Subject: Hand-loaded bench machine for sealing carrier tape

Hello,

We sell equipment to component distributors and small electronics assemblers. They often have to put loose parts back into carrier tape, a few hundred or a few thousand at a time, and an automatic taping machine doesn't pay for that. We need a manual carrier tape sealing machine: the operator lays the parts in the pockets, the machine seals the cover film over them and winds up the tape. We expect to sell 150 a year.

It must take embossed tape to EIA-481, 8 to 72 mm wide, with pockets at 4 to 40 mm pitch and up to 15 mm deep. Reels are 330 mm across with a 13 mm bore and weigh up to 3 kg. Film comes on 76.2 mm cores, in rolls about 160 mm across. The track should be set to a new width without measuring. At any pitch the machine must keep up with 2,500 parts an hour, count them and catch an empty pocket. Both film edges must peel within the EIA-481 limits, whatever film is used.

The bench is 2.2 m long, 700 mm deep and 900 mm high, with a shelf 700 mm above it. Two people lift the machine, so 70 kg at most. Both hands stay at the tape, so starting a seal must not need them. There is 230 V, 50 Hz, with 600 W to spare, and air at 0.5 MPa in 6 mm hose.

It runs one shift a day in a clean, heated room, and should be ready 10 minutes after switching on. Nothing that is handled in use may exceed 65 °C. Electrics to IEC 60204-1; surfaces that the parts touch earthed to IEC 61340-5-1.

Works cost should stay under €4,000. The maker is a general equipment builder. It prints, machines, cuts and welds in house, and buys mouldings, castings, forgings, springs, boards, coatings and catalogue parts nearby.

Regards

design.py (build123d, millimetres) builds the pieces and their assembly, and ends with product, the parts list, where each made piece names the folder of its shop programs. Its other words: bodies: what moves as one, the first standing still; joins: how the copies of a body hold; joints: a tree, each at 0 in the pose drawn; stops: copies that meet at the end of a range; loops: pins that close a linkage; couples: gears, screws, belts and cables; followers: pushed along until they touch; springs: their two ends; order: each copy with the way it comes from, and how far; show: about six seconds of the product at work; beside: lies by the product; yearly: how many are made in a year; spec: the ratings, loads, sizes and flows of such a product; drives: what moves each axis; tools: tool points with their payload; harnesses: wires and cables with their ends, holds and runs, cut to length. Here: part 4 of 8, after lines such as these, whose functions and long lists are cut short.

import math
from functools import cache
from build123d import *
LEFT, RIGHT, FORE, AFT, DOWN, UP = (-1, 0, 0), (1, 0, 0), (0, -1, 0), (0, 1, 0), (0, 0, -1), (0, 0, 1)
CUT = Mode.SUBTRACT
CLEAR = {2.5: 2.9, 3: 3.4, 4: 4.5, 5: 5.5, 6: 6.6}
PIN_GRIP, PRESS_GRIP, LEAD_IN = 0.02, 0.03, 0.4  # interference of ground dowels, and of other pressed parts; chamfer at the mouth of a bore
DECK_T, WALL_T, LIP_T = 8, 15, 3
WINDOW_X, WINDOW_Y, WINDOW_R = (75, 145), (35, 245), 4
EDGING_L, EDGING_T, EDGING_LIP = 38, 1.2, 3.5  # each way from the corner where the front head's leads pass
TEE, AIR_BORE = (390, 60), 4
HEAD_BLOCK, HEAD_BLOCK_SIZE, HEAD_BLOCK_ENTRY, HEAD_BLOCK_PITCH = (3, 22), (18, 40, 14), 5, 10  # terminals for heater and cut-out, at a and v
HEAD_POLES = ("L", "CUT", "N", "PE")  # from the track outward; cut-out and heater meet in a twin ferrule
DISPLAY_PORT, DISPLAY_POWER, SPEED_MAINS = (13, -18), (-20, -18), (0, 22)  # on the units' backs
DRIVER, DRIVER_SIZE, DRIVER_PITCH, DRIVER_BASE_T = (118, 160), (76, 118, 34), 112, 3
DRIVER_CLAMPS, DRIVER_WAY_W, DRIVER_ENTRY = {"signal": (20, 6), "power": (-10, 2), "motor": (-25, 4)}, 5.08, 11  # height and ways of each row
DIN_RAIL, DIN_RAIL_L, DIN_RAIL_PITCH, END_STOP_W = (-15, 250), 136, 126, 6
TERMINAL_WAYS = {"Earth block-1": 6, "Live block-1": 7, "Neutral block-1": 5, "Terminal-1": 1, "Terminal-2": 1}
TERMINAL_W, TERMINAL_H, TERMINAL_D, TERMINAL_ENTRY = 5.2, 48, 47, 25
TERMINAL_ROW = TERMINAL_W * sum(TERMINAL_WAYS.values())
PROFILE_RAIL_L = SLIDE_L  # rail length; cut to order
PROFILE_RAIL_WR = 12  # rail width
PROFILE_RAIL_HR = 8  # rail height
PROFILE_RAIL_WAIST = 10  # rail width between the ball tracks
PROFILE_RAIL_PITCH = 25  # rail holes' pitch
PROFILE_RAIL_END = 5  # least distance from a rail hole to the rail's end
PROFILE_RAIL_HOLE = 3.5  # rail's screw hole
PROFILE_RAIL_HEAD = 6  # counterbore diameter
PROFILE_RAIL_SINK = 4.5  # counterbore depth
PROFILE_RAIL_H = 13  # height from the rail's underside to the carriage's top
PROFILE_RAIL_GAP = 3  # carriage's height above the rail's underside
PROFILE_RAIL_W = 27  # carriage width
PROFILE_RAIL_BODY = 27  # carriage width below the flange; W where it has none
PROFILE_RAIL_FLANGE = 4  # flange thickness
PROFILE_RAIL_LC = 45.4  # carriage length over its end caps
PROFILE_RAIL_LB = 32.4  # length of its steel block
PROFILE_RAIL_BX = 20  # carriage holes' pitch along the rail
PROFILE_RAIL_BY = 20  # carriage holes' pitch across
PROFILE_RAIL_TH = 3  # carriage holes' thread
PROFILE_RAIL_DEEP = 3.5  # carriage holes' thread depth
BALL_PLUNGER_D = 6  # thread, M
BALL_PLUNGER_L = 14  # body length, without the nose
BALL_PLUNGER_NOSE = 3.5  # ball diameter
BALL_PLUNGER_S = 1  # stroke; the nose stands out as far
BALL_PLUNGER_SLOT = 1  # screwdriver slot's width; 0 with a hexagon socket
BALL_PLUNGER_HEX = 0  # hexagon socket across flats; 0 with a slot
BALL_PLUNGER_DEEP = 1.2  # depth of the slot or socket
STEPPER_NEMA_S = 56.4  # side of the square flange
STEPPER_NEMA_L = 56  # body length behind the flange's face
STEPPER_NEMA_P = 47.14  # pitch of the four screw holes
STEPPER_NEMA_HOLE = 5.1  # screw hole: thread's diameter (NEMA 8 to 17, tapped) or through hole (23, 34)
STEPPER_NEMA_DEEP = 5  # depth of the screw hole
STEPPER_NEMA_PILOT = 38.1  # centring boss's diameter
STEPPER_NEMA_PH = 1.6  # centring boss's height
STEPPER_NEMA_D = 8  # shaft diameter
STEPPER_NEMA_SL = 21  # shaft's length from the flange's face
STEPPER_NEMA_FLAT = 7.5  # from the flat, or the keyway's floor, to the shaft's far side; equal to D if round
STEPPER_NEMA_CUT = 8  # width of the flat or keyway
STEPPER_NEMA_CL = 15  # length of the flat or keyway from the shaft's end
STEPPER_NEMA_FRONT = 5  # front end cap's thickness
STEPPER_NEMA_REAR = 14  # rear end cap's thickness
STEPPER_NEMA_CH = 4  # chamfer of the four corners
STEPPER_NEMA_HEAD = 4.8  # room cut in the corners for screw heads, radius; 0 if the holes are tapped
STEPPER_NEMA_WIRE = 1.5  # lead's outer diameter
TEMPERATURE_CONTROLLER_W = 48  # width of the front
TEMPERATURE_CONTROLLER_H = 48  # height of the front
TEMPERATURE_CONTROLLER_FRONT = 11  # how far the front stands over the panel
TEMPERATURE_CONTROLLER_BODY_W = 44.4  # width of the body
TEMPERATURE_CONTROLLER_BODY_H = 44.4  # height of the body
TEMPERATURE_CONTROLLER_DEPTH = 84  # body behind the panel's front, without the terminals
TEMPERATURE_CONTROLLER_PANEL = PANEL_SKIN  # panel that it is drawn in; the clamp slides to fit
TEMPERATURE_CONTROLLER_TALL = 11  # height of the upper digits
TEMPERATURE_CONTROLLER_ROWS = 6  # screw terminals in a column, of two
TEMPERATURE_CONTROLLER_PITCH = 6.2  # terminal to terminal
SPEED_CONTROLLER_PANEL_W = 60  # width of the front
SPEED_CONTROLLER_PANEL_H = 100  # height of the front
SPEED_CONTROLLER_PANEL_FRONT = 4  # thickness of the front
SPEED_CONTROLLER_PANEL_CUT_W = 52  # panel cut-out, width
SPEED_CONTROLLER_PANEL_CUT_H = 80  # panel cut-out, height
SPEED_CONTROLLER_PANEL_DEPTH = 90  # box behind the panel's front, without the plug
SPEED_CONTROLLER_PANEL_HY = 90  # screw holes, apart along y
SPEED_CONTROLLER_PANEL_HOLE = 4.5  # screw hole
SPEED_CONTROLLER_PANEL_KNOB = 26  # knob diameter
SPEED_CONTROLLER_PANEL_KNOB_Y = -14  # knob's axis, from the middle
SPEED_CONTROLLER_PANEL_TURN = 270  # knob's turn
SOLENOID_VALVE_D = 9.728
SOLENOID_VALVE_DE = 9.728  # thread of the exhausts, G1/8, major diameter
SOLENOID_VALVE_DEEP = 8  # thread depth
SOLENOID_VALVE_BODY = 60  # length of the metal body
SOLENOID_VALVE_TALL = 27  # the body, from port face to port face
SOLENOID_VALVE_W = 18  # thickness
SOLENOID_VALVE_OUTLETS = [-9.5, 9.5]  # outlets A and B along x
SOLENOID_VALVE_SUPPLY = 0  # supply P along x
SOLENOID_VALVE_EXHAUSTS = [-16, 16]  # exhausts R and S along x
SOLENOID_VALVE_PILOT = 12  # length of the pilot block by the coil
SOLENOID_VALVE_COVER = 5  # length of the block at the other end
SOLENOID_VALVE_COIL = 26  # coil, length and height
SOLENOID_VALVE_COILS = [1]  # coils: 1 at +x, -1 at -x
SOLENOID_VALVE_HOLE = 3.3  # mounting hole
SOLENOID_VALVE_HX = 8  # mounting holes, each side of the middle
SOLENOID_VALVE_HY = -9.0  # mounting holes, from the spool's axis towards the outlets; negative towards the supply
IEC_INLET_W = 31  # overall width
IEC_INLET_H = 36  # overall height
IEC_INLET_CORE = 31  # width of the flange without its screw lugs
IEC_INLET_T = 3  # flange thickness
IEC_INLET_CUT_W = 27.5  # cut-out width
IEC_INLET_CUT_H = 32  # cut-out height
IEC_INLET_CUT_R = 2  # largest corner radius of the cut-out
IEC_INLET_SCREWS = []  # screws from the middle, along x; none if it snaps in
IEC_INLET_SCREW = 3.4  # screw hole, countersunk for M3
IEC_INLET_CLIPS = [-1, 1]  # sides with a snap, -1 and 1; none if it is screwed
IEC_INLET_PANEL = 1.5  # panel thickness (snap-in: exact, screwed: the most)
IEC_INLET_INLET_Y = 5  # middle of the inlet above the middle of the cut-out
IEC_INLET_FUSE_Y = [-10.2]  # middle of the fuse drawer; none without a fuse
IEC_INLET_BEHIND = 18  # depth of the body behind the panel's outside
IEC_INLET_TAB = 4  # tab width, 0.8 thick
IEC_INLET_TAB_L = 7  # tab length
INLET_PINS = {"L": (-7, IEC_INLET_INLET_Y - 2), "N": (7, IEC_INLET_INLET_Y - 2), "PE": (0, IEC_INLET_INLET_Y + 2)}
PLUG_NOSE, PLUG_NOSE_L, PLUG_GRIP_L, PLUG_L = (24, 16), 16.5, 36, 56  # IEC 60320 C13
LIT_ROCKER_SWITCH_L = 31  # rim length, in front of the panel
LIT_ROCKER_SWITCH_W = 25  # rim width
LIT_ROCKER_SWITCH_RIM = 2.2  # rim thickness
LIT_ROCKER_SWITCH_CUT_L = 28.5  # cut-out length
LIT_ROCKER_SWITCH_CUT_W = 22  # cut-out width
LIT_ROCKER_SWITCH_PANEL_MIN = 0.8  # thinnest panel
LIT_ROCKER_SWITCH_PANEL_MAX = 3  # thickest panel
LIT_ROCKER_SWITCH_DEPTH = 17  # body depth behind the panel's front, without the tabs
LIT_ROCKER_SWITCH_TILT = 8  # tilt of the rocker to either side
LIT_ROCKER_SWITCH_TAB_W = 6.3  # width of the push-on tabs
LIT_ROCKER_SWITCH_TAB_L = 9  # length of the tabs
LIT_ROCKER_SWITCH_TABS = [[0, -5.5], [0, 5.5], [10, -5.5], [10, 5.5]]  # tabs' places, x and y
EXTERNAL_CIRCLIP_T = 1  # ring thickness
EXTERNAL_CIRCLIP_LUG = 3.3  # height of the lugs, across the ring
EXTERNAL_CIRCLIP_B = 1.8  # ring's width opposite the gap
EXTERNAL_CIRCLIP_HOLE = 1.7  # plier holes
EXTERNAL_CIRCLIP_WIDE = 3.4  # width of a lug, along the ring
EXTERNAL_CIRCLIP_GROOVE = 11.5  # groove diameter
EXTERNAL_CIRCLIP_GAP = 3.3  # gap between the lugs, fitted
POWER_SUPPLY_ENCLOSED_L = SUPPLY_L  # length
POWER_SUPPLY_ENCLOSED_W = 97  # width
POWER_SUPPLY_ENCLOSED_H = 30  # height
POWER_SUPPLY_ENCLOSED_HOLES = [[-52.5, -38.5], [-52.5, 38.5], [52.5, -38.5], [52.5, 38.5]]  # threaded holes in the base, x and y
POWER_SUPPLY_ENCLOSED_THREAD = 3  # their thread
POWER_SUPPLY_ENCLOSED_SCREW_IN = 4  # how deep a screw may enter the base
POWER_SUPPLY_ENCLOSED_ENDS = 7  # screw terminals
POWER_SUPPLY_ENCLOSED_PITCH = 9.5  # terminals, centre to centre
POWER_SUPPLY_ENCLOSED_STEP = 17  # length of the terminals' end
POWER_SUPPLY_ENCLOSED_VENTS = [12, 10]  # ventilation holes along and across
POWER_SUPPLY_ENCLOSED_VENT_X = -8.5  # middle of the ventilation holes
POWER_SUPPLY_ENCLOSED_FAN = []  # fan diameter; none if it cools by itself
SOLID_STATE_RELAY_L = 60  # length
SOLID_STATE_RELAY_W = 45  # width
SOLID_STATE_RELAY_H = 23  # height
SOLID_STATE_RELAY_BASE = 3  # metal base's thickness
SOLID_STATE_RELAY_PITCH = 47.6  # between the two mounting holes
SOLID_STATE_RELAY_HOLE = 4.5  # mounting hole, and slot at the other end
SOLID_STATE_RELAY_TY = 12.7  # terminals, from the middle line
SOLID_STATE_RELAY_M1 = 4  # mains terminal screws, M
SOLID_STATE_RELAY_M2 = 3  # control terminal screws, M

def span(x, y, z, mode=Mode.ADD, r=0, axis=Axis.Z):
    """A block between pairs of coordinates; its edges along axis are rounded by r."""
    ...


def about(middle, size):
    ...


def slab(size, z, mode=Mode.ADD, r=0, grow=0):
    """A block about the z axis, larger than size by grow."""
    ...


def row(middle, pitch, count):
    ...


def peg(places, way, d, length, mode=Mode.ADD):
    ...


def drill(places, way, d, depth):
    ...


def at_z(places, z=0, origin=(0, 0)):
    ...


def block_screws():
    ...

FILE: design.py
def make_stepper_driver():
    """y runs down the gear plate."""
    width, length, height = DRIVER_SIZE
    ways = [y for middle, count in DRIVER_CLAMPS.values() for y in row(-middle, DRIVER_WAY_W, count)]
    with BuildPart() as driver:
        slab((width, length + 4), (0, DRIVER_BASE_T))
        span((12 - width / 2, width / 2), about(0, length - 16), (DRIVER_BASE_T, height))
        for x in row(width / 2 - 12, 5, 4):
            span(about(x, 3), about(0, length), (2 * DRIVER_BASE_T, height), CUT)  # between the cooling fins
        span((-width / 2, 12 - width / 2), about(0, 80), (DRIVER_BASE_T, DRIVER_ENTRY + 7))  # terminals
        drill([(-width / 2, y, DRIVER_ENTRY) for y in ways], RIGHT, 3, 6)
        drill([(6 - width / 2, y, DRIVER_ENTRY + 7) for y in ways], DOWN, 3.6, 3)
        drill([(0, y, 0) for y in about(0, DRIVER_PITCH)], UP, CLEAR[4], DRIVER_BASE_T)
    return driver.part


@cache
def make_head_terminal_block():
    """The wires enter along x."""
    (length, _, height), poles = HEAD_BLOCK_SIZE, row(0, HEAD_BLOCK_PITCH, len(HEAD_POLES))
    with BuildPart() as block:
        slab(HEAD_BLOCK_SIZE, (0, height), r=2)
        for side in (-1, 1):
            drill([(side * length / 2, y, HEAD_BLOCK_ENTRY) for y in poles], (-side, 0, 0), 4, 7)
            drill([(side * length / 4, y, height) for y in poles], DOWN, 4.5, 4)
        drill(at_z(block_screws(), 0, HEAD_BLOCK), UP, CLEAR[3], height)
    return block.part


def make_window_edging():
    """The origin lies at the window's corner, half way down the deck."""
    with BuildPart() as edging:
        with BuildLine() as path:
            FilletPolyline((EDGING_L, 0), (0, 0), (0, EDGING_L), radius=WINDOW_R)
        with BuildSketch(Plane.YZ.offset(EDGING_L)):
            with Locations((EDGING_T, 0)):
                RectangleRounded(EDGING_T + EDGING_LIP, DECK_T + 2 * EDGING_T, 1, align=(Align.MAX, Align.CENTER))
            Rectangle(EDGING_LIP, DECK_T, align=(Align.MAX, Align.CENTER), mode=CUT)
        sweep(path=path.line)
    return edging.part


@cache
def make_tie_mount():
    with BuildPart() as mount:
        span(about(0, 19), about(0, 19), (0, 1.5), r=2)
        span(about(0, 8), about(0, 8), (1.5, 4.5))
        span(about(0, 4), about(0, 8), (1.5, 3.2), CUT)
    return mount.part


def make_terminal_rail(length, pitch):
    """IEC 60715, 35 x 7.5."""
    with BuildPart() as bar:
        span(about(0, length), about(0, 27), (0, 7.5))
        span(about(0, length), about(0, 35), (6.5, 7.5))
        span(about(0, length), about(0, 25), (1, 7.5), CUT)
        drill([(x, 0, 0) for x in about(0, pitch)], UP, CLEAR[4], 1)
    return bar.part


@cache
def make_rail_unit(width, height, depth):
    """A body that clips over the rail."""
    with BuildPart() as unit:
        span(about(0, width), about(0, height), (2, depth - 10))
        span(about(0, width), about(0, 0.7 * height), (2, depth))
        span(about(0, width), about(0, 33.6), (2, 7.5), CUT)
        span(about(0, width), about(0, 35.2), (6.4, 7.5), CUT)
    return unit.part


@cache
def make_terminal(ways):
    places = row(0, TERMINAL_W, ways)
    with BuildPart() as block:
        add(make_rail_unit(ways * TERMINAL_W, TERMINAL_H, TERMINAL_D))
        for side in (-1, 1):
            drill([(x, side * TERMINAL_H / 2, TERMINAL_ENTRY) for x in places], (0, -side, 0), 3.4, 8)  # wire entries
            drill([(x, side * 11, TERMINAL_D) for x in places], DOWN, 3.8, 10)  # screw wells
    return block.part


def terminal_x(block):
    """The middle of a block on the rail."""
    ways = list(TERMINAL_WAYS.values())
    k = list(TERMINAL_WAYS).index(block)
    return DIN_RAIL[0] - TERMINAL_ROW / 2 + TERMINAL_W * (sum(ways[:k]) + ways[k] / 2)


def make_mains_plug():
    (x, y), floor = [size / 2 for size in PLUG_NOSE], IEC_INLET_T - PLUG_NOSE_L
    with BuildPart() as plug:
        with BuildSketch(Plane.XY.offset(floor)):
            with Locations((0, IEC_INLET_INLET_Y)):
                Polygon((-x, -y), (x, -y), (x, y - 5), (x - 5, y), (5 - x, y), (-x, y - 5), align=None)
            with Locations(*INLET_PINS.values()):
                Rectangle(2 - 2 * PIN_GRIP, 4, mode=CUT)  # its contacts grip the inlet's pins
        extrude(amount=PLUG_NOSE_L + 1)
        with Locations((0, IEC_INLET_INLET_Y)):
            slab(PLUG_NOSE, (IEC_INLET_T + 1, 10), r=3, grow=5)
            slab(PLUG_NOSE, (10, PLUG_GRIP_L), r=4, grow=1)
            peg([(0, 0, PLUG_GRIP_L)], UP, 10, PLUG_L - PLUG_GRIP_L)
            peg([(0, 0, z) for z in range(PLUG_GRIP_L + 2, PLUG_L, 4)], UP, 13, 2)  # ribs of the cord's guard
    return plug.part


# Units drawn to their data sheets

def profile_rail_helper(length, play):  # the rail's section, grown by the play, drawn along x
    w, n, h = PROFILE_RAIL_WR / 2 + play, PROFILE_RAIL_WAIST / 2 + play, PROFILE_RAIL_HR
    with BuildPart() as bar:
        with BuildSketch(Plane.YZ):
            with BuildLine():
                Polyline((0, -play), (w, -play), (w, h * 0.45), (n, h * 0.58), (n, h * 0.68), (w, h * 0.8), (w, h * 0.95 + play), (w - h * 0.05, h + play), (0, h + play), close=True)
            make_face()
            mirror(about=Plane.YZ)
        extrude(amount=length / 2, both=True)
    return bar.part


def make_profile_rail_rail():
    count = int((PROFILE_RAIL_L - 2 * PROFILE_RAIL_END) // PROFILE_RAIL_PITCH) + 1
    with BuildPart() as rail:
        add(profile_rail_helper(PROFILE_RAIL_L, 0))
        with Locations((0, 0, PROFILE_RAIL_HR)):
            with GridLocations(PROFILE_RAIL_PITCH, 1, count, 1):
                CounterBoreHole(PROFILE_RAIL_HOLE / 2, PROFILE_RAIL_HEAD / 2, PROFILE_RAIL_SINK)
    return rail.part


def make_profile_rail_carriage():
    with BuildPart() as carriage:
        with Locations((0, 0, PROFILE_RAIL_H)):
            Box(PROFILE_RAIL_LB, PROFILE_RAIL_BODY, PROFILE_RAIL_H - PROFILE_RAIL_GAP, align=(Align.CENTER, Align.CENTER, Align.MAX))
            Box(PROFILE_RAIL_LB, PROFILE_RAIL_W, PROFILE_RAIL_FLANGE, align=(Align.CENTER, Align.CENTER, Align.MAX))
        chamfer(carriage.edges().filter_by(Axis.X).group_by(Axis.Z)[-1], PROFILE_RAIL_H * 0.02)
        with Locations((0, 0, PROFILE_RAIL_GAP)):  # the plastic end caps, a little smaller than the block
            Box(PROFILE_RAIL_LC, PROFILE_RAIL_BODY * 0.97, (PROFILE_RAIL_H - PROFILE_RAIL_GAP) * 0.95, align=(Align.CENTER, Align.CENTER, Align.MIN))
        with Locations((PROFILE_RAIL_LC / 2 - PROFILE_RAIL_H * 0.04, 0, PROFILE_RAIL_GAP), (PROFILE_RAIL_H * 0.04 - PROFILE_RAIL_LC / 2, 0, PROFILE_RAIL_GAP)):  # the line between cap and end seal
            Box(0.3, PROFILE_RAIL_W, PROFILE_RAIL_H, align=(Align.CENTER, Align.CENTER, Align.MIN), mode=Mode.SUBTRACT)
            Box(0.3, PROFILE_RAIL_BODY * 0.94, (PROFILE_RAIL_H - PROFILE_RAIL_GAP) * 0.92, align=(Align.CENTER, Align.CENTER, Align.MIN))
        add(profile_rail_helper(PROFILE_RAIL_LC, 0.15), mode=Mode.SUBTRACT)
        with Locations((0, 0, PROFILE_RAIL_H - PROFILE_RAIL_DEEP / 2)):
            with GridLocations(PROFILE_RAIL_BX, PROFILE_RAIL_BY, 2, 2):
                Cylinder(PROFILE_RAIL_TH / 2, PROFILE_RAIL_DEEP, mode=Mode.SUBTRACT)
    return carriage.part

def make_ball_plunger_body():
    r = BALL_PLUNGER_NOSE / 2
    lip = 0.12 * r
    mouth = math.sqrt(r * r - max(0, r - BALL_PLUNGER_S - lip) ** 2) + 0.02
    with BuildPart() as body:
        with Locations((0, 0, -BALL_PLUNGER_L / 2)):
            Cylinder(BALL_PLUNGER_D / 2, BALL_PLUNGER_L)
        chamfer(body.edges().filter_by(GeomType.CIRCLE), 0.08 * BALL_PLUNGER_D)
        with Locations((0, 0, -lip / 2)):
            Cylinder(mouth, lip, mode=Mode.SUBTRACT)  # rolled in, keeps the ball
        with Locations((0, 0, -lip - 0.3 * BALL_PLUNGER_L)):
            Cylinder(r + 0.05, 0.6 * BALL_PLUNGER_L, mode=Mode.SUBTRACT)  # room for the spring
        if BALL_PLUNGER_SLOT:
            with Locations((0, 0, BALL_PLUNGER_DEEP / 2 - BALL_PLUNGER_L)):
                Box(2 * BALL_PLUNGER_D, BALL_PLUNGER_SLOT, BALL_PLUNGER_DEEP, mode=Mode.SUBTRACT)
        else:
            with BuildSketch(Plane.XY.offset(-BALL_PLUNGER_L)):
                RegularPolygon(BALL_PLUNGER_HEX / 2, 6, major_radius=False)
            extrude(amount=BALL_PLUNGER_DEEP, mode=Mode.SUBTRACT)
    return body.part


def make_ball_plunger_ball():
    with BuildPart() as ball:
        with Locations((0, 0, BALL_PLUNGER_S - BALL_PLUNGER_NOSE / 2)):
            Sphere(BALL_PLUNGER_NOSE / 2)
    return ball.part


def stepper_nema_helper(top, tall):
    """A length of the body behind the flange, with room for the screw heads."""
    with BuildPart() as block:
        with Locations((0, 0, top - tall / 2)):
            Box(STEPPER_NEMA_S, STEPPER_NEMA_S, tall)
        chamfer(block.edges().filter_by(Axis.Z), STEPPER_NEMA_CH)
        if STEPPER_NEMA_HEAD:
            for a in (45, 135, 225, 315):
                with Locations(Location((0, 0, 0), (0, 0, a)) * Location((STEPPER_NEMA_P * 0.7071, 0, top - tall / 2))):
                    Cylinder(STEPPER_NEMA_HEAD, tall, mode=Mode.SUBTRACT)
                    Box(STEPPER_NEMA_S, 2 * STEPPER_NEMA_HEAD, tall, align=(Align.MIN, Align.CENTER, Align.CENTER), mode=Mode.SUBTRACT)
    return block.part


def make_stepper_nema_caps():
    with BuildPart() as caps:
        with Locations((0, 0, -STEPPER_NEMA_FRONT / 2)):
            Box(STEPPER_NEMA_S, STEPPER_NEMA_S, STEPPER_NEMA_FRONT)
        chamfer(caps.edges().filter_by(Axis.Z), STEPPER_NEMA_CH)
        with Locations((0, 0, STEPPER_NEMA_PH / 2)):
            Cylinder(STEPPER_NEMA_PILOT / 2, STEPPER_NEMA_PH)
        with Locations((0, 0, STEPPER_NEMA_PH)):
            Hole(STEPPER_NEMA_D / 2 + 0.1, STEPPER_NEMA_PH + STEPPER_NEMA_FRONT - 1)
            CounterBoreHole(STEPPER_NEMA_D / 2 + 0.1, STEPPER_NEMA_D * 0.9, 0.6, STEPPER_NEMA_PH + 1)  # shallow recess in front of the bearing
        with Locations(*[(x, y, 0) for x in (-STEPPER_NEMA_P / 2, STEPPER_NEMA_P / 2) for y in (-STEPPER_NEMA_P / 2, STEPPER_NEMA_P / 2)]):
            Hole(STEPPER_NEMA_HOLE / 2, STEPPER_NEMA_DEEP)
        add(stepper_nema_helper(STEPPER_NEMA_REAR - STEPPER_NEMA_L, STEPPER_NEMA_REAR))
        with Locations((0, -STEPPER_NEMA_S / 2, STEPPER_NEMA_REAR * 0.6 - STEPPER_NEMA_L)):
            Box(4 * STEPPER_NEMA_WIRE + 1.5, 4, STEPPER_NEMA_WIRE + 1.5, mode=Mode.SUBTRACT)  # where the leads come out
        if not STEPPER_NEMA_HEAD:
            with Locations(*[(x, y, -STEPPER_NEMA_L + 0.6) for x in (-STEPPER_NEMA_P / 2, STEPPER_NEMA_P / 2) for y in (-STEPPER_NEMA_P / 2, STEPPER_NEMA_P / 2)]):
                Cylinder((STEPPER_NEMA_S - STEPPER_NEMA_P) / 4, 1.2, mode=Mode.SUBTRACT)  # the case screws' heads lie in these
    return caps.part


def make_stepper_nema_stator():
    return stepper_nema_helper(-STEPPER_NEMA_FRONT, STEPPER_NEMA_L - STEPPER_NEMA_FRONT - STEPPER_NEMA_REAR)


def make_stepper_nema_shaft():
    low = 1.2 - STEPPER_NEMA_FRONT
    with BuildPart() as shaft:
        with Locations((0, 0, (STEPPER_NEMA_SL + low) / 2)):
            Cylinder(STEPPER_NEMA_D / 2, STEPPER_NEMA_SL - low)
        chamfer(shaft.edges().group_by(Axis.Z)[-1], 0.06 * STEPPER_NEMA_D)
        if STEPPER_NEMA_FLAT < STEPPER_NEMA_D:
            with Locations((0, STEPPER_NEMA_FLAT - STEPPER_NEMA_D / 2, STEPPER_NEMA_SL - STEPPER_NEMA_CL / 2)):
                Box(STEPPER_NEMA_CUT, STEPPER_NEMA_D, STEPPER_NEMA_CL, align=(Align.CENTER, Align.MIN, Align.CENTER), mode=Mode.SUBTRACT)
    return shaft.part


def make_stepper_nema_leads():
    with BuildPart() as leads:
        with Locations(*[Location((k * STEPPER_NEMA_WIRE * 1.05, -STEPPER_NEMA_S / 2 - 5, STEPPER_NEMA_REAR * 0.6 - STEPPER_NEMA_L), (90, 0, 0)) for k in (-1.5, -0.5, 0.5, 1.5)]):
            Cylinder(STEPPER_NEMA_WIRE / 2, 14)
    return leads.part


def make_temperature_controller_case():
    key = 0.15 * min(TEMPERATURE_CONTROLLER_W, TEMPERATURE_CONTROLLER_H)
    with BuildPart() as case:
        with Locations((0, 0, TEMPERATURE_CONTROLLER_FRONT / 2)):
            Box(TEMPERATURE_CONTROLLER_W, TEMPERATURE_CONTROLLER_H, TEMPERATURE_CONTROLLER_FRONT)
        chamfer(case.edges().group_by(Axis.Z)[-1], 1.5)
        with Locations((0, 0.13 * TEMPERATURE_CONTROLLER_H, TEMPERATURE_CONTROLLER_FRONT)):
            Box(0.86 * TEMPERATURE_CONTROLLER_W, 0.64 * TEMPERATURE_CONTROLLER_H, 1.2, mode=Mode.SUBTRACT)  # window
        with Locations((0, -0.35 * TEMPERATURE_CONTROLLER_H, TEMPERATURE_CONTROLLER_FRONT)):
            with GridLocations(0.21 * TEMPERATURE_CONTROLLER_W, 0, 4, 1):
                Box(1.1 * key, 0.7 * key, 1.2)  # keys: set, shift, down, up
        with Locations((0, 0, -TEMPERATURE_CONTROLLER_DEPTH / 2)):
            Box(TEMPERATURE_CONTROLLER_BODY_W, TEMPERATURE_CONTROLLER_BODY_H, TEMPERATURE_CONTROLLER_DEPTH)
        for side in (-1, 1):
            with Locations((side * (TEMPERATURE_CONTROLLER_BODY_W / 2 - 5), 0, -TEMPERATURE_CONTROLLER_DEPTH)):
                Box(10, TEMPERATURE_CONTROLLER_ROWS * TEMPERATURE_CONTROLLER_PITCH, 10, mode=Mode.SUBTRACT)
                with GridLocations(0, TEMPERATURE_CONTROLLER_PITCH, 1, TEMPERATURE_CONTROLLER_ROWS + 1):
                    Box(10, 0.9, 10)  # ribs between the terminals
        with Locations((0, 0, -TEMPERATURE_CONTROLLER_DEPTH - 5)):
            Box(TEMPERATURE_CONTROLLER_BODY_W, TEMPERATURE_CONTROLLER_BODY_H, 10, mode=Mode.SUBTRACT)
    return case.part


def make_temperature_controller_clamp():
    with BuildPart() as clamp:
        with Locations((0, 0, -TEMPERATURE_CONTROLLER_PANEL - 5)):
            Box(TEMPERATURE_CONTROLLER_BODY_W + 3.4, TEMPERATURE_CONTROLLER_BODY_H + 3.4, 10)
        with Locations((0, 0, -TEMPERATURE_CONTROLLER_PANEL - 19)):
            Box(0.5 * TEMPERATURE_CONTROLLER_BODY_W, TEMPERATURE_CONTROLLER_BODY_H + 2.8, 18)  # tongues that catch on the body
        with Locations((0, 0, -TEMPERATURE_CONTROLLER_PANEL - 15)):
            Box(TEMPERATURE_CONTROLLER_BODY_W + 0.2, TEMPERATURE_CONTROLLER_BODY_H + 0.2, 40, mode=Mode.SUBTRACT)
    return clamp.part


def make_temperature_controller_digits():
    with BuildPart() as digits:
        for tall, middle in ((TEMPERATURE_CONTROLLER_TALL, 0.13 * TEMPERATURE_CONTROLLER_H + 0.55 * TEMPERATURE_CONTROLLER_TALL), (0.75 * TEMPERATURE_CONTROLLER_TALL, 0.13 * TEMPERATURE_CONTROLLER_H - 0.6 * TEMPERATURE_CONTROLLER_TALL)):  # measured above, wanted below
            bar, wide, step = 0.13 * tall, 0.55 * tall, 0.75 * tall
            with BuildSketch(Plane.XY.offset(TEMPERATURE_CONTROLLER_FRONT - 0.6)):
                with Locations((0, middle)):
                    with GridLocations(step, (tall - bar) / 2, 4, 3):
                        Rectangle(wide - 2 * bar - 0.2, bar)
                    for side in (-1, 1):
                        with Locations((side * (wide - bar) / 2, 0)):
                            with GridLocations(step, tall / 2, 4, 2):
                                Rectangle(bar, tall / 2 - 0.3)
            extrude(amount=0.2)
    return digits.part


def make_temperature_controller_terminals():
    with BuildPart() as terminals:
        with Locations((0, 0, -TEMPERATURE_CONTROLLER_DEPTH + 4.5)):
            with GridLocations(TEMPERATURE_CONTROLLER_BODY_W - 9, TEMPERATURE_CONTROLLER_PITCH, 2, TEMPERATURE_CONTROLLER_ROWS):
                Box(7, TEMPERATURE_CONTROLLER_PITCH - 1.2, 1)
        with Locations((0, 0, -TEMPERATURE_CONTROLLER_DEPTH + 3)):
            with GridLocations(TEMPERATURE_CONTROLLER_BODY_W - 9, TEMPERATURE_CONTROLLER_PITCH, 2, TEMPERATURE_CONTROLLER_ROWS):
                Cylinder(2.5, 2)
        with Locations((0, 0, -TEMPERATURE_CONTROLLER_DEPTH + 2)):
            with GridLocations(TEMPERATURE_CONTROLLER_BODY_W - 9, TEMPERATURE_CONTROLLER_PITCH, 2, TEMPERATURE_CONTROLLER_ROWS):
                Box(5, 0.8, 1.6, mode=Mode.SUBTRACT)
    return terminals.part


def make_speed_controller_panel_case():
    with BuildPart() as case:
        with Locations((0, 0, SPEED_CONTROLLER_PANEL_FRONT / 2)):
            Box(SPEED_CONTROLLER_PANEL_W, SPEED_CONTROLLER_PANEL_H, SPEED_CONTROLLER_PANEL_FRONT)
        fillet(case.edges().filter_by(Axis.Z), 4)
        chamfer(case.edges().group_by(Axis.Z)[-1], 0.8)
        with Locations((0, 0, -SPEED_CONTROLLER_PANEL_DEPTH / 2)):
            Box(SPEED_CONTROLLER_PANEL_CUT_W, SPEED_CONTROLLER_PANEL_CUT_H, SPEED_CONTROLLER_PANEL_DEPTH)
        with Locations((0, SPEED_CONTROLLER_PANEL_HY / 2, SPEED_CONTROLLER_PANEL_FRONT), (0, -SPEED_CONTROLLER_PANEL_HY / 2, SPEED_CONTROLLER_PANEL_FRONT)):
            Hole(SPEED_CONTROLLER_PANEL_HOLE / 2)
        with Locations((0, 0.25 * SPEED_CONTROLLER_PANEL_H, SPEED_CONTROLLER_PANEL_FRONT)):
            Box(19.4, 13.4, 12, mode=Mode.SUBTRACT)  # for the switch
        with Locations((0, 0.25 * SPEED_CONTROLLER_PANEL_H, SPEED_CONTROLLER_PANEL_FRONT - 2)):
            Box(24, 18, 14, align=(Align.CENTER, Align.CENTER, Align.MAX), mode=Mode.SUBTRACT)  # room for its latches, behind 2 mm of front
        with Locations((0, -SPEED_CONTROLLER_PANEL_CUT_H / 2 + 14, -SPEED_CONTROLLER_PANEL_DEPTH - 4)):
            Box(24, 14, 8)  # plug of the motor's lead
        with Locations((*SPEED_MAINS, -SPEED_CONTROLLER_PANEL_DEPTH - 4)):
            Box(24, 10, 8)  # mains terminal
        with Locations((0, -SPEED_CONTROLLER_PANEL_CUT_H / 2 + 14, -SPEED_CONTROLLER_PANEL_DEPTH - 14)):
            Cylinder(4, 14)
    return case.part


def make_speed_controller_panel_knob():
    with BuildPart() as knob:
        with Locations((0, SPEED_CONTROLLER_PANEL_KNOB_Y, SPEED_CONTROLLER_PANEL_FRONT + 1.2)):
            Cylinder(SPEED_CONTROLLER_PANEL_KNOB / 2, 2)
        with Locations((0, SPEED_CONTROLLER_PANEL_KNOB_Y, SPEED_CONTROLLER_PANEL_FRONT + 9)):
            Cone(0.42 * SPEED_CONTROLLER_PANEL_KNOB, 0.38 * SPEED_CONTROLLER_PANEL_KNOB, 14)
        chamfer(knob.edges().group_by(Axis.Z)[-1], 0.8)
        with Locations(Location((0, SPEED_CONTROLLER_PANEL_KNOB_Y, SPEED_CONTROLLER_PANEL_FRONT + 16), (0, 0, 225))):
            with Locations((0.2 * SPEED_CONTROLLER_PANEL_KNOB, 0, 0)):
                Box(0.4 * SPEED_CONTROLLER_PANEL_KNOB, 1.2, 1, mode=Mode.SUBTRACT)  # pointer, at the lowest speed
    return knob.part


def make_speed_controller_panel_rocker():
    with BuildPart() as rocker:
        with Locations((0, 0.25 * SPEED_CONTROLLER_PANEL_H, SPEED_CONTROLLER_PANEL_FRONT)):
            Box(21, 15, 1.5, align=(Align.CENTER, Align.CENTER, Align.MIN))  # rim, on the front
            Box(19, 13, 12, align=(Align.CENTER, Align.CENTER, Align.MAX))
        with Locations((0, 0.25 * SPEED_CONTROLLER_PANEL_H, SPEED_CONTROLLER_PANEL_FRONT - 2.1)):
            Box(20.6, 5, 2, align=(Align.CENTER, Align.CENTER, Align.MAX))  # latches, snapped in behind the front
        with BuildSketch(Plane.XZ.offset(-0.25 * SPEED_CONTROLLER_PANEL_H)):
            with BuildLine():
                Polyline((-9, SPEED_CONTROLLER_PANEL_FRONT + 1), (-9, SPEED_CONTROLLER_PANEL_FRONT + 2), (0, SPEED_CONTROLLER_PANEL_FRONT + 2.5), (9, SPEED_CONTROLLER_PANEL_FRONT + 5.5), (9, SPEED_CONTROLLER_PANEL_FRONT + 1), close=True)
            make_face()
        extrude(amount=5, both=True)
    return rocker.part


def make_speed_controller_panel_scale():
    with BuildPart() as scale:
        with Locations((0, SPEED_CONTROLLER_PANEL_KNOB_Y, SPEED_CONTROLLER_PANEL_FRONT + 0.05)):
            with PolarLocations(SPEED_CONTROLLER_PANEL_KNOB / 2 + 4, 11, start_angle=-45, angular_range=SPEED_CONTROLLER_PANEL_TURN, endpoint=True):
                Box(4, 0.8, 0.1)
    return scale.part


def make_solenoid_valve_body():
    with BuildPart() as body:
        with Locations((0, 0, SOLENOID_VALVE_W / 2)):
            Box(SOLENOID_VALVE_BODY, SOLENOID_VALVE_TALL, SOLENOID_VALVE_W)
        fillet(body.edges().filter_by(Axis.X), 1)
        with Locations((-SOLENOID_VALVE_HX, SOLENOID_VALVE_HY), (SOLENOID_VALVE_HX, SOLENOID_VALVE_HY)):
            Cylinder(SOLENOID_VALVE_HOLE / 2, 3 * SOLENOID_VALVE_W, mode=Mode.SUBTRACT)
        with Locations(*[Location((x, SOLENOID_VALVE_TALL / 2, SOLENOID_VALVE_W / 2), (90, 0, 0)) for x in SOLENOID_VALVE_OUTLETS], Location((SOLENOID_VALVE_SUPPLY, -SOLENOID_VALVE_TALL / 2, SOLENOID_VALVE_W / 2), (90, 0, 0))):
            Cylinder(SOLENOID_VALVE_D / 2, 2 * SOLENOID_VALVE_DEEP, mode=Mode.SUBTRACT)
        with Locations(*[Location((x, -SOLENOID_VALVE_TALL / 2, SOLENOID_VALVE_W / 2), (90, 0, 0)) for x in SOLENOID_VALVE_EXHAUSTS]):
            Cylinder(SOLENOID_VALVE_DE / 2, 2 * SOLENOID_VALVE_DEEP, mode=Mode.SUBTRACT)
        floor = SOLENOID_VALVE_TALL / 2 - SOLENOID_VALVE_DEEP + 2
        for start, finish in zip((SOLENOID_VALVE_EXHAUSTS[0], SOLENOID_VALVE_SUPPLY), SOLENOID_VALVE_OUTLETS):  # the spool's ways with the coil off
            drill([(start, -floor, SOLENOID_VALVE_W / 2)], (finish - start, 2 * floor, 0), AIR_BORE, math.hypot(finish - start, 2 * floor))
    return body.part


def make_solenoid_valve_ends():
    with BuildPart() as ends:
        for side, long in ((1, SOLENOID_VALVE_PILOT), (-1, SOLENOID_VALVE_COVER)):
            with Locations((side * (SOLENOID_VALVE_BODY + long) / 2, 0, SOLENOID_VALVE_W / 2)):
                Box(long, SOLENOID_VALVE_TALL - 1, SOLENOID_VALVE_W - 0.6)
        fillet(ends.edges().filter_by(Axis.X), 1)
        for side in SOLENOID_VALVE_COILS:  # the button that switches the valve by hand
            with Locations(Location((side * (SOLENOID_VALVE_BODY + SOLENOID_VALVE_PILOT) / 2, SOLENOID_VALVE_TALL / 2 - 0.5, SOLENOID_VALVE_W / 2), (90, 0, 0))):
                Cylinder(3.2, 4, mode=Mode.SUBTRACT)
                Cylinder(2.5, 4)
    return ends.part


def make_solenoid_valve_coil():
    with BuildPart() as coil:
        for side in SOLENOID_VALVE_COILS:
            x, top = side * (SOLENOID_VALVE_BODY / 2 + SOLENOID_VALVE_PILOT), SOLENOID_VALVE_TALL / 2 - 1
            with Locations((x + side * (SOLENOID_VALVE_COIL / 2 + 0.1), top - SOLENOID_VALVE_COIL / 2, SOLENOID_VALVE_W / 2)):
                Box(SOLENOID_VALVE_COIL - 0.2, SOLENOID_VALVE_COIL, SOLENOID_VALVE_W - 0.4)
            with Locations((x + side * (SOLENOID_VALVE_COIL / 2 + 0.5), top + 13, SOLENOID_VALVE_W / 2)):
                Box(SOLENOID_VALVE_COIL - 1, 26, SOLENOID_VALVE_W - 2)  # the plug
            with Locations(Location((x + side * (SOLENOID_VALVE_COIL + 2), top + 15, SOLENOID_VALVE_W / 2), (0, 90, 0))):
                Cylinder(0.36 * SOLENOID_VALVE_W, 12)  # its cable gland
                Cylinder(2.1, 13, mode=Mode.SUBTRACT)
            with Locations(Location((x + side * (SOLENOID_VALVE_COIL + 1.5), top - SOLENOID_VALVE_COIL / 2, SOLENOID_VALVE_W / 2), (0, 90, 0))):
                Cylinder(0.34 * SOLENOID_VALVE_W, 5)  # the nut that holds the coil
            with Locations((x + side * SOLENOID_VALVE_COIL / 2, top + 26, SOLENOID_VALVE_W / 2)):
                with Locations(Rotation(90, 0, 0)):
                    Cylinder(2.5, 3, mode=Mode.SUBTRACT)  # the plug's screw, sunk
        chamfer(coil.edges().filter_by(Axis.Y), 0.8)
    return coil.part


def make_iec_inlet_inlet():
    floor = IEC_INLET_T - 16.5  # the pins stand on it
    with BuildPart() as inlet:
        with BuildSketch():
            RectangleRounded(IEC_INLET_CORE, IEC_INLET_H, 2)
            for x in IEC_INLET_SCREWS:
                with Locations((x, 0)):
                    Circle(IEC_INLET_W / 2 - abs(x))
            make_hull()
        extrude(amount=IEC_INLET_T)
        with BuildSketch():
            RectangleRounded(IEC_INLET_CUT_W - 0.4, IEC_INLET_CUT_H - 0.4, IEC_INLET_CUT_R + 0.3)
        extrude(amount=-IEC_INLET_BEHIND)
        with BuildSketch(Plane.XY.offset(IEC_INLET_T)):
            with Locations((0, IEC_INLET_INLET_Y)):
                Polygon((-12.3, -8.3), (12.3, -8.3), (12.3, 3.3), (7.3, 8.3), (-7.3, 8.3), (-12.3, 3.3), align=None)
        extrude(amount=-16.5, mode=Mode.SUBTRACT)
        with Locations((-7, IEC_INLET_INLET_Y - 2, floor - 0.5), (7, IEC_INLET_INLET_Y - 2, floor - 0.5), (0, IEC_INLET_INLET_Y + 2, floor - 0.5)):
            Box(2, 4, 15.5, align=(Align.CENTER, Align.CENTER, Align.MIN))
        with Locations((-7, IEC_INLET_INLET_Y - 2, -IEC_INLET_BEHIND), (7, IEC_INLET_INLET_Y - 2, -IEC_INLET_BEHIND), (0, IEC_INLET_INLET_Y + 2, -IEC_INLET_BEHIND)):
            Box(0.8, IEC_INLET_TAB, 2 * IEC_INLET_TAB_L)
        for x in IEC_INLET_SCREWS:
            with Locations((x, 0, IEC_INLET_T)):
                CounterSinkHole(IEC_INLET_SCREW / 2, 3.2)
        for side in IEC_INLET_CLIPS:  # snaps that spring out behind the panel
            with BuildSketch(Plane.XZ):
                Polygon((side * (IEC_INLET_CUT_W / 2 - 0.5), -IEC_INLET_PANEL - 0.1), (side * (IEC_INLET_CUT_W / 2 + 1), -IEC_INLET_PANEL - 0.1), (side * (IEC_INLET_CUT_W / 2 - 0.5), -IEC_INLET_PANEL - 7), align=None)
            extrude(amount=4, both=True)
        for y in IEC_INLET_FUSE_Y:
            with BuildSketch(Plane.XY.offset(IEC_INLET_T)):
                with Locations((0, y)):
                    Rectangle(24, 8)
                    Rectangle(23, 7, mode=Mode.SUBTRACT)
                with Locations((0, y + 3)):
                    Rectangle(7, 2)  # notch to pull the drawer out
            extrude(amount=-1.5, mode=Mode.SUBTRACT)
    return inlet.part


def make_lit_rocker_switch_housing():
    with BuildPart() as housing:
        with Locations((0, 0, LIT_ROCKER_SWITCH_RIM / 2)):
            Box(LIT_ROCKER_SWITCH_L, LIT_ROCKER_SWITCH_W, LIT_ROCKER_SWITCH_RIM)
        fillet(housing.edges().filter_by(Axis.Z), 1)
        chamfer(housing.faces().sort_by(Axis.Z)[-1].edges(), 0.5)
        with Locations((0, 0, -LIT_ROCKER_SWITCH_DEPTH / 2)):
            Box(LIT_ROCKER_SWITCH_CUT_L - 0.3, LIT_ROCKER_SWITCH_CUT_W - 0.3, LIT_ROCKER_SWITCH_DEPTH)
        with BuildSketch(Plane.XZ):  # snap wedges at both ends; their slopes take every panel thickness
            end = LIT_ROCKER_SWITCH_CUT_L / 2
            Polygon((end - 0.2, -LIT_ROCKER_SWITCH_PANEL_MIN), (end + 0.1, -LIT_ROCKER_SWITCH_PANEL_MIN), (end + 0.6, -LIT_ROCKER_SWITCH_PANEL_MAX), (end - 0.2, -LIT_ROCKER_SWITCH_DEPTH * 0.65), align=None)
            mirror(about=Plane.YZ)
        extrude(amount=LIT_ROCKER_SWITCH_CUT_W * 0.22, both=True)
        with Locations((0, 0, -2.5 - LIT_ROCKER_SWITCH_L / 10)):  # well for the rocker
            Box(LIT_ROCKER_SWITCH_CUT_L - 2.3, LIT_ROCKER_SWITCH_CUT_W - 1.7, LIT_ROCKER_SWITCH_L, align=(Align.CENTER, Align.CENTER, Align.MIN), mode=Mode.SUBTRACT)
        with Locations(Location((0, 0, LIT_ROCKER_SWITCH_RIM / 2), (90, 0, 0))):
            Cylinder(0.65, LIT_ROCKER_SWITCH_CUT_W - 0.8, mode=Mode.SUBTRACT)  # the rocker's pivots snap in here
        with Locations(*[(x, y, -LIT_ROCKER_SWITCH_DEPTH - LIT_ROCKER_SWITCH_TAB_L / 2) for x, y in LIT_ROCKER_SWITCH_TABS]):
            Box(0.8, LIT_ROCKER_SWITCH_TAB_W, LIT_ROCKER_SWITCH_TAB_L)
        with Locations(*[Location((x, y, -LIT_ROCKER_SWITCH_DEPTH - LIT_ROCKER_SWITCH_TAB_L * 0.6), (0, 90, 0)) for x, y in LIT_ROCKER_SWITCH_TABS]):
            Cylinder(LIT_ROCKER_SWITCH_TAB_W / 7, 2, mode=Mode.SUBTRACT)
    return housing.part


def make_lit_rocker_switch_rocker():
    r, slope = LIT_ROCKER_SWITCH_CUT_L / 2 - 1.3, math.tan(math.radians(LIT_ROCKER_SWITCH_TILT))
    top = LIT_ROCKER_SWITCH_RIM / 2 + 0.3  # height of the V's bottom above the pivot
    with BuildPart() as level:
        with BuildSketch(Plane.XZ):
            Circle(r)
            Polygon((0, top), (r, top + r * slope), (r, -2), (-r, -2), (-r, top + r * slope), align=None, mode=Mode.INTERSECT)
        extrude(amount=LIT_ROCKER_SWITCH_CUT_W / 2 - 1, both=True)
        with Locations(Location((0, 0, 0), (90, 0, 0))):
            Cylinder(0.6, LIT_ROCKER_SWITCH_CUT_W - 0.9)
        with BuildSketch(Plane(Location((0.55 * r, 0, top + 0.55 * r * slope), (0, -LIT_ROCKER_SWITCH_TILT, 0)))):
            Rectangle(r * 0.4, 0.6)  # I: on
        extrude(amount=-0.2, mode=Mode.SUBTRACT)
        with BuildSketch(Plane(Location((-0.55 * r, 0, top + 0.55 * r * slope), (0, LIT_ROCKER_SWITCH_TILT, 0)))):
            Circle(r * 0.2)  # O: off
            Circle(r * 0.2 - 0.5, mode=Mode.SUBTRACT)
        extrude(amount=-0.2, mode=Mode.SUBTRACT)
    with BuildPart() as rocker:
        with Locations(Location((0, 0, LIT_ROCKER_SWITCH_RIM / 2), (0, -LIT_ROCKER_SWITCH_TILT, 0))):
            add(level.part)
    return rocker.part


def make_external_circlip_ring():
    inner = EXTERNAL_CIRCLIP_GROOVE / 2  # it sits on the groove's floor
    across = EXTERNAL_CIRCLIP_GAP / 2 + EXTERNAL_CIRCLIP_WIDE / 2  # from the middle to a plier hole
    with BuildPart() as ring:
        with BuildSketch() as flat:
            with Locations((0, 0.2 * EXTERNAL_CIRCLIP_B)):
                Circle(inner + 0.8 * EXTERNAL_CIRCLIP_B)  # off centre: the ring thins towards its lugs
            with Locations((-across, -0.6 * inner), (across, -0.6 * inner)):
                Rectangle(EXTERNAL_CIRCLIP_WIDE, inner + EXTERNAL_CIRCLIP_LUG, align=(Align.CENTER, Align.MAX))
            Circle(inner + EXTERNAL_CIRCLIP_LUG, mode=Mode.INTERSECT)
            Circle(inner, mode=Mode.SUBTRACT)
            Rectangle(EXTERNAL_CIRCLIP_GAP, inner + 2 * EXTERNAL_CIRCLIP_LUG, align=(Align.CENTER, Align.MAX), mode=Mode.SUBTRACT)
            fillet(flat.vertices(), 0.15 * EXTERNAL_CIRCLIP_B)
            down = math.sqrt((inner + EXTERNAL_CIRCLIP_LUG - EXTERNAL_CIRCLIP_HOLE) ** 2 - across**2)
            with Locations((-across, -down), (across, -down)):
                Circle(EXTERNAL_CIRCLIP_HOLE / 2, mode=Mode.SUBTRACT)  # for the pliers
        extrude(amount=EXTERNAL_CIRCLIP_T)
    return ring.part


def make_power_supply_enclosed_supply():
    edge = POWER_SUPPLY_ENCLOSED_L / 2 - POWER_SUPPLY_ENCLOSED_STEP  # the cover ends here, the terminals begin
    side = -POWER_SUPPLY_ENCLOSED_W / 2 + 3 + POWER_SUPPLY_ENCLOSED_ENDS * POWER_SUPPLY_ENCLOSED_PITCH / 2  # middle of the terminals
    low = Align.CENTER, Align.CENTER, Align.MIN
    with BuildPart() as supply:
        with Locations((-POWER_SUPPLY_ENCLOSED_STEP / 2, 0, 0)):
            Box(POWER_SUPPLY_ENCLOSED_L - POWER_SUPPLY_ENCLOSED_STEP, POWER_SUPPLY_ENCLOSED_W, POWER_SUPPLY_ENCLOSED_H, align=low)
        Box(POWER_SUPPLY_ENCLOSED_L, POWER_SUPPLY_ENCLOSED_W, 1.5, align=low)
        with Locations((edge + POWER_SUPPLY_ENCLOSED_STEP / 2 - 1, side, 0)):
            Box(POWER_SUPPLY_ENCLOSED_STEP - 2, POWER_SUPPLY_ENCLOSED_ENDS * POWER_SUPPLY_ENCLOSED_PITCH + 1.5, POWER_SUPPLY_ENCLOSED_H - 13, align=low)
        with Locations(*[(edge + POWER_SUPPLY_ENCLOSED_STEP / 2 - 1, side + (k - POWER_SUPPLY_ENCLOSED_ENDS / 2) * POWER_SUPPLY_ENCLOSED_PITCH, 0) for k in range(POWER_SUPPLY_ENCLOSED_ENDS + 1)]):
            Box(POWER_SUPPLY_ENCLOSED_STEP - 2, 1.5, POWER_SUPPLY_ENCLOSED_H - 5, align=low)
        with Locations(*[(edge + POWER_SUPPLY_ENCLOSED_STEP / 2, side + (k + 0.5 - POWER_SUPPLY_ENCLOSED_ENDS / 2) * POWER_SUPPLY_ENCLOSED_PITCH, POWER_SUPPLY_ENCLOSED_H - 13) for k in range(POWER_SUPPLY_ENCLOSED_ENDS)]):
            Cylinder(POWER_SUPPLY_ENCLOSED_PITCH * 0.35, 2.5, align=low)  # terminal screws
        with Locations(*[(edge + POWER_SUPPLY_ENCLOSED_STEP / 2, side + (k + 0.5 - POWER_SUPPLY_ENCLOSED_ENDS / 2) * POWER_SUPPLY_ENCLOSED_PITCH, POWER_SUPPLY_ENCLOSED_H - 10.5) for k in range(POWER_SUPPLY_ENCLOSED_ENDS)]):
            Box(POWER_SUPPLY_ENCLOSED_PITCH * 0.6, 1, 1.6, mode=Mode.SUBTRACT)
        with Locations(Location((edge, POWER_SUPPLY_ENCLOSED_W / 2 - 5, POWER_SUPPLY_ENCLOSED_H / 2), (0, 90, 0))):
            Cylinder(2.5, 4, align=low)  # trims the output voltage
        with Locations((POWER_SUPPLY_ENCLOSED_VENT_X, 0, POWER_SUPPLY_ENCLOSED_H)):
            with GridLocations(8, 8, *POWER_SUPPLY_ENCLOSED_VENTS):
                Cylinder(2.5, 2, mode=Mode.SUBTRACT)
        for fan in POWER_SUPPLY_ENCLOSED_FAN:
            with BuildSketch(Plane.XY.offset(POWER_SUPPLY_ENCLOSED_H)):
                with Locations((-POWER_SUPPLY_ENCLOSED_L / 2 + fan / 2 + 8, 0)):
                    for r in (1, 0.78, 0.56):
                        Circle(r * fan / 2)
                        Circle(r * fan / 2 - 4, mode=Mode.SUBTRACT)
                    Rectangle(fan, 3, mode=Mode.SUBTRACT)
                    Rectangle(3, fan, mode=Mode.SUBTRACT)
            extrude(amount=-1, mode=Mode.SUBTRACT)
        with Locations(*[(x, y, 0) for x, y in POWER_SUPPLY_ENCLOSED_HOLES]):
            Cylinder(POWER_SUPPLY_ENCLOSED_THREAD / 2, POWER_SUPPLY_ENCLOSED_SCREW_IN, align=low, mode=Mode.SUBTRACT)
    return supply.part


def make_power_supply_enclosed_terminal_cover():
    edge = POWER_SUPPLY_ENCLOSED_L / 2 - POWER_SUPPLY_ENCLOSED_STEP
    with BuildPart() as cover:
        with Locations((edge + 0.3, -POWER_SUPPLY_ENCLOSED_W / 2 + 3 + POWER_SUPPLY_ENCLOSED_ENDS * POWER_SUPPLY_ENCLOSED_PITCH / 2, POWER_SUPPLY_ENCLOSED_H - 0.5)):
            Box(POWER_SUPPLY_ENCLOSED_STEP - 0.3, POWER_SUPPLY_ENCLOSED_ENDS * POWER_SUPPLY_ENCLOSED_PITCH + 1.5, 1.2, align=(Align.MIN, Align.CENTER, Align.MAX))
        with Locations((POWER_SUPPLY_ENCLOSED_L / 2, -POWER_SUPPLY_ENCLOSED_W / 2 + 3 + POWER_SUPPLY_ENCLOSED_ENDS * POWER_SUPPLY_ENCLOSED_PITCH / 2, POWER_SUPPLY_ENCLOSED_H - 0.5)):
            Box(1.2, POWER_SUPPLY_ENCLOSED_ENDS * POWER_SUPPLY_ENCLOSED_PITCH + 1.5, 7, align=(Align.MAX, Align.CENTER, Align.MAX))
    return cover.part


def make_solid_state_relay_base():
    with BuildPart() as base:
        with Locations((0, 0, SOLID_STATE_RELAY_BASE / 2)):
            Box(SOLID_STATE_RELAY_L, SOLID_STATE_RELAY_W, SOLID_STATE_RELAY_BASE)
        fillet(base.edges().filter_by(Axis.Z), 2)
        with Locations((-SOLID_STATE_RELAY_PITCH / 2, 0, SOLID_STATE_RELAY_BASE), (SOLID_STATE_RELAY_PITCH / 2, 0, SOLID_STATE_RELAY_BASE)):
            Hole(SOLID_STATE_RELAY_HOLE / 2)
        with Locations((SOLID_STATE_RELAY_PITCH / 2 + 10, 0, SOLID_STATE_RELAY_BASE / 2)):
            Box(20, SOLID_STATE_RELAY_HOLE, SOLID_STATE_RELAY_BASE, mode=Mode.SUBTRACT)
    return base.part


def make_solid_state_relay_body():
    tall = SOLID_STATE_RELAY_H - SOLID_STATE_RELAY_BASE
    seat = SOLID_STATE_RELAY_BASE + 0.55 * tall  # the terminals' level
    with BuildPart() as body:
        with Locations((0, 0, SOLID_STATE_RELAY_BASE + tall / 2)):
            Box(SOLID_STATE_RELAY_L - 1, SOLID_STATE_RELAY_W - 1, tall)
        fillet(body.edges().filter_by(Axis.Z), 2)
        fillet(body.faces().sort_by(Axis.Z)[-1].edges(), 0.8)
        for end in (-1, 1):
            with Locations((end * SOLID_STATE_RELAY_PITCH / 2, 0, SOLID_STATE_RELAY_BASE + tall / 2)):  # room for the mounting screw's head
                Cylinder(SOLID_STATE_RELAY_HOLE + 0.5, tall, mode=Mode.SUBTRACT)
            with Locations((end * (SOLID_STATE_RELAY_PITCH / 2 + 10), 0, SOLID_STATE_RELAY_BASE + tall / 2)):
                Box(20, 2 * SOLID_STATE_RELAY_HOLE + 1, tall, mode=Mode.SUBTRACT)
            with Locations(*[(end * (SOLID_STATE_RELAY_PITCH / 2 + 3), side * SOLID_STATE_RELAY_TY, seat + 10) for side in (-1, 1)]):
                Box(17, 11, 20, mode=Mode.SUBTRACT)
        with Locations((8, 0, SOLID_STATE_RELAY_H)):
            Cylinder(1.5, 2, mode=Mode.SUBTRACT)
    return body.part


def make_solid_state_relay_terminals():
    seat = SOLID_STATE_RELAY_BASE + 0.55 * (SOLID_STATE_RELAY_H - SOLID_STATE_RELAY_BASE)
    with BuildPart() as terminals:
        for end, size in ((-1, SOLID_STATE_RELAY_M1), (1, SOLID_STATE_RELAY_M2)):
            for side in (-1, 1):
                with Locations((end * (SOLID_STATE_RELAY_PITCH / 2 + 0.5), side * SOLID_STATE_RELAY_TY, seat + 0.5)):
                    Box(10, 9, 1)
                with Locations((end * (SOLID_STATE_RELAY_PITCH / 2 + 0.5), side * SOLID_STATE_RELAY_TY, seat + 1 + 0.35 * size)):
                    Cylinder(size, 0.7 * size)
                with Locations((end * (SOLID_STATE_RELAY_PITCH / 2 + 0.5), side * SOLID_STATE_RELAY_TY, seat + 1 + 0.7 * size)):
                    Box(0.3 * size, 1.3 * size, 0.6 * size, mode=Mode.SUBTRACT)
                    Box(1.3 * size, 0.3 * size, 0.6 * size, mode=Mode.SUBTRACT)
    return terminals.part


def make_solid_state_relay_lamp():
    with BuildPart() as lamp:
        with Locations((8, 0, SOLID_STATE_RELAY_H - 0.5)):
            Cylinder(1.5, 1)
    return lamp.part
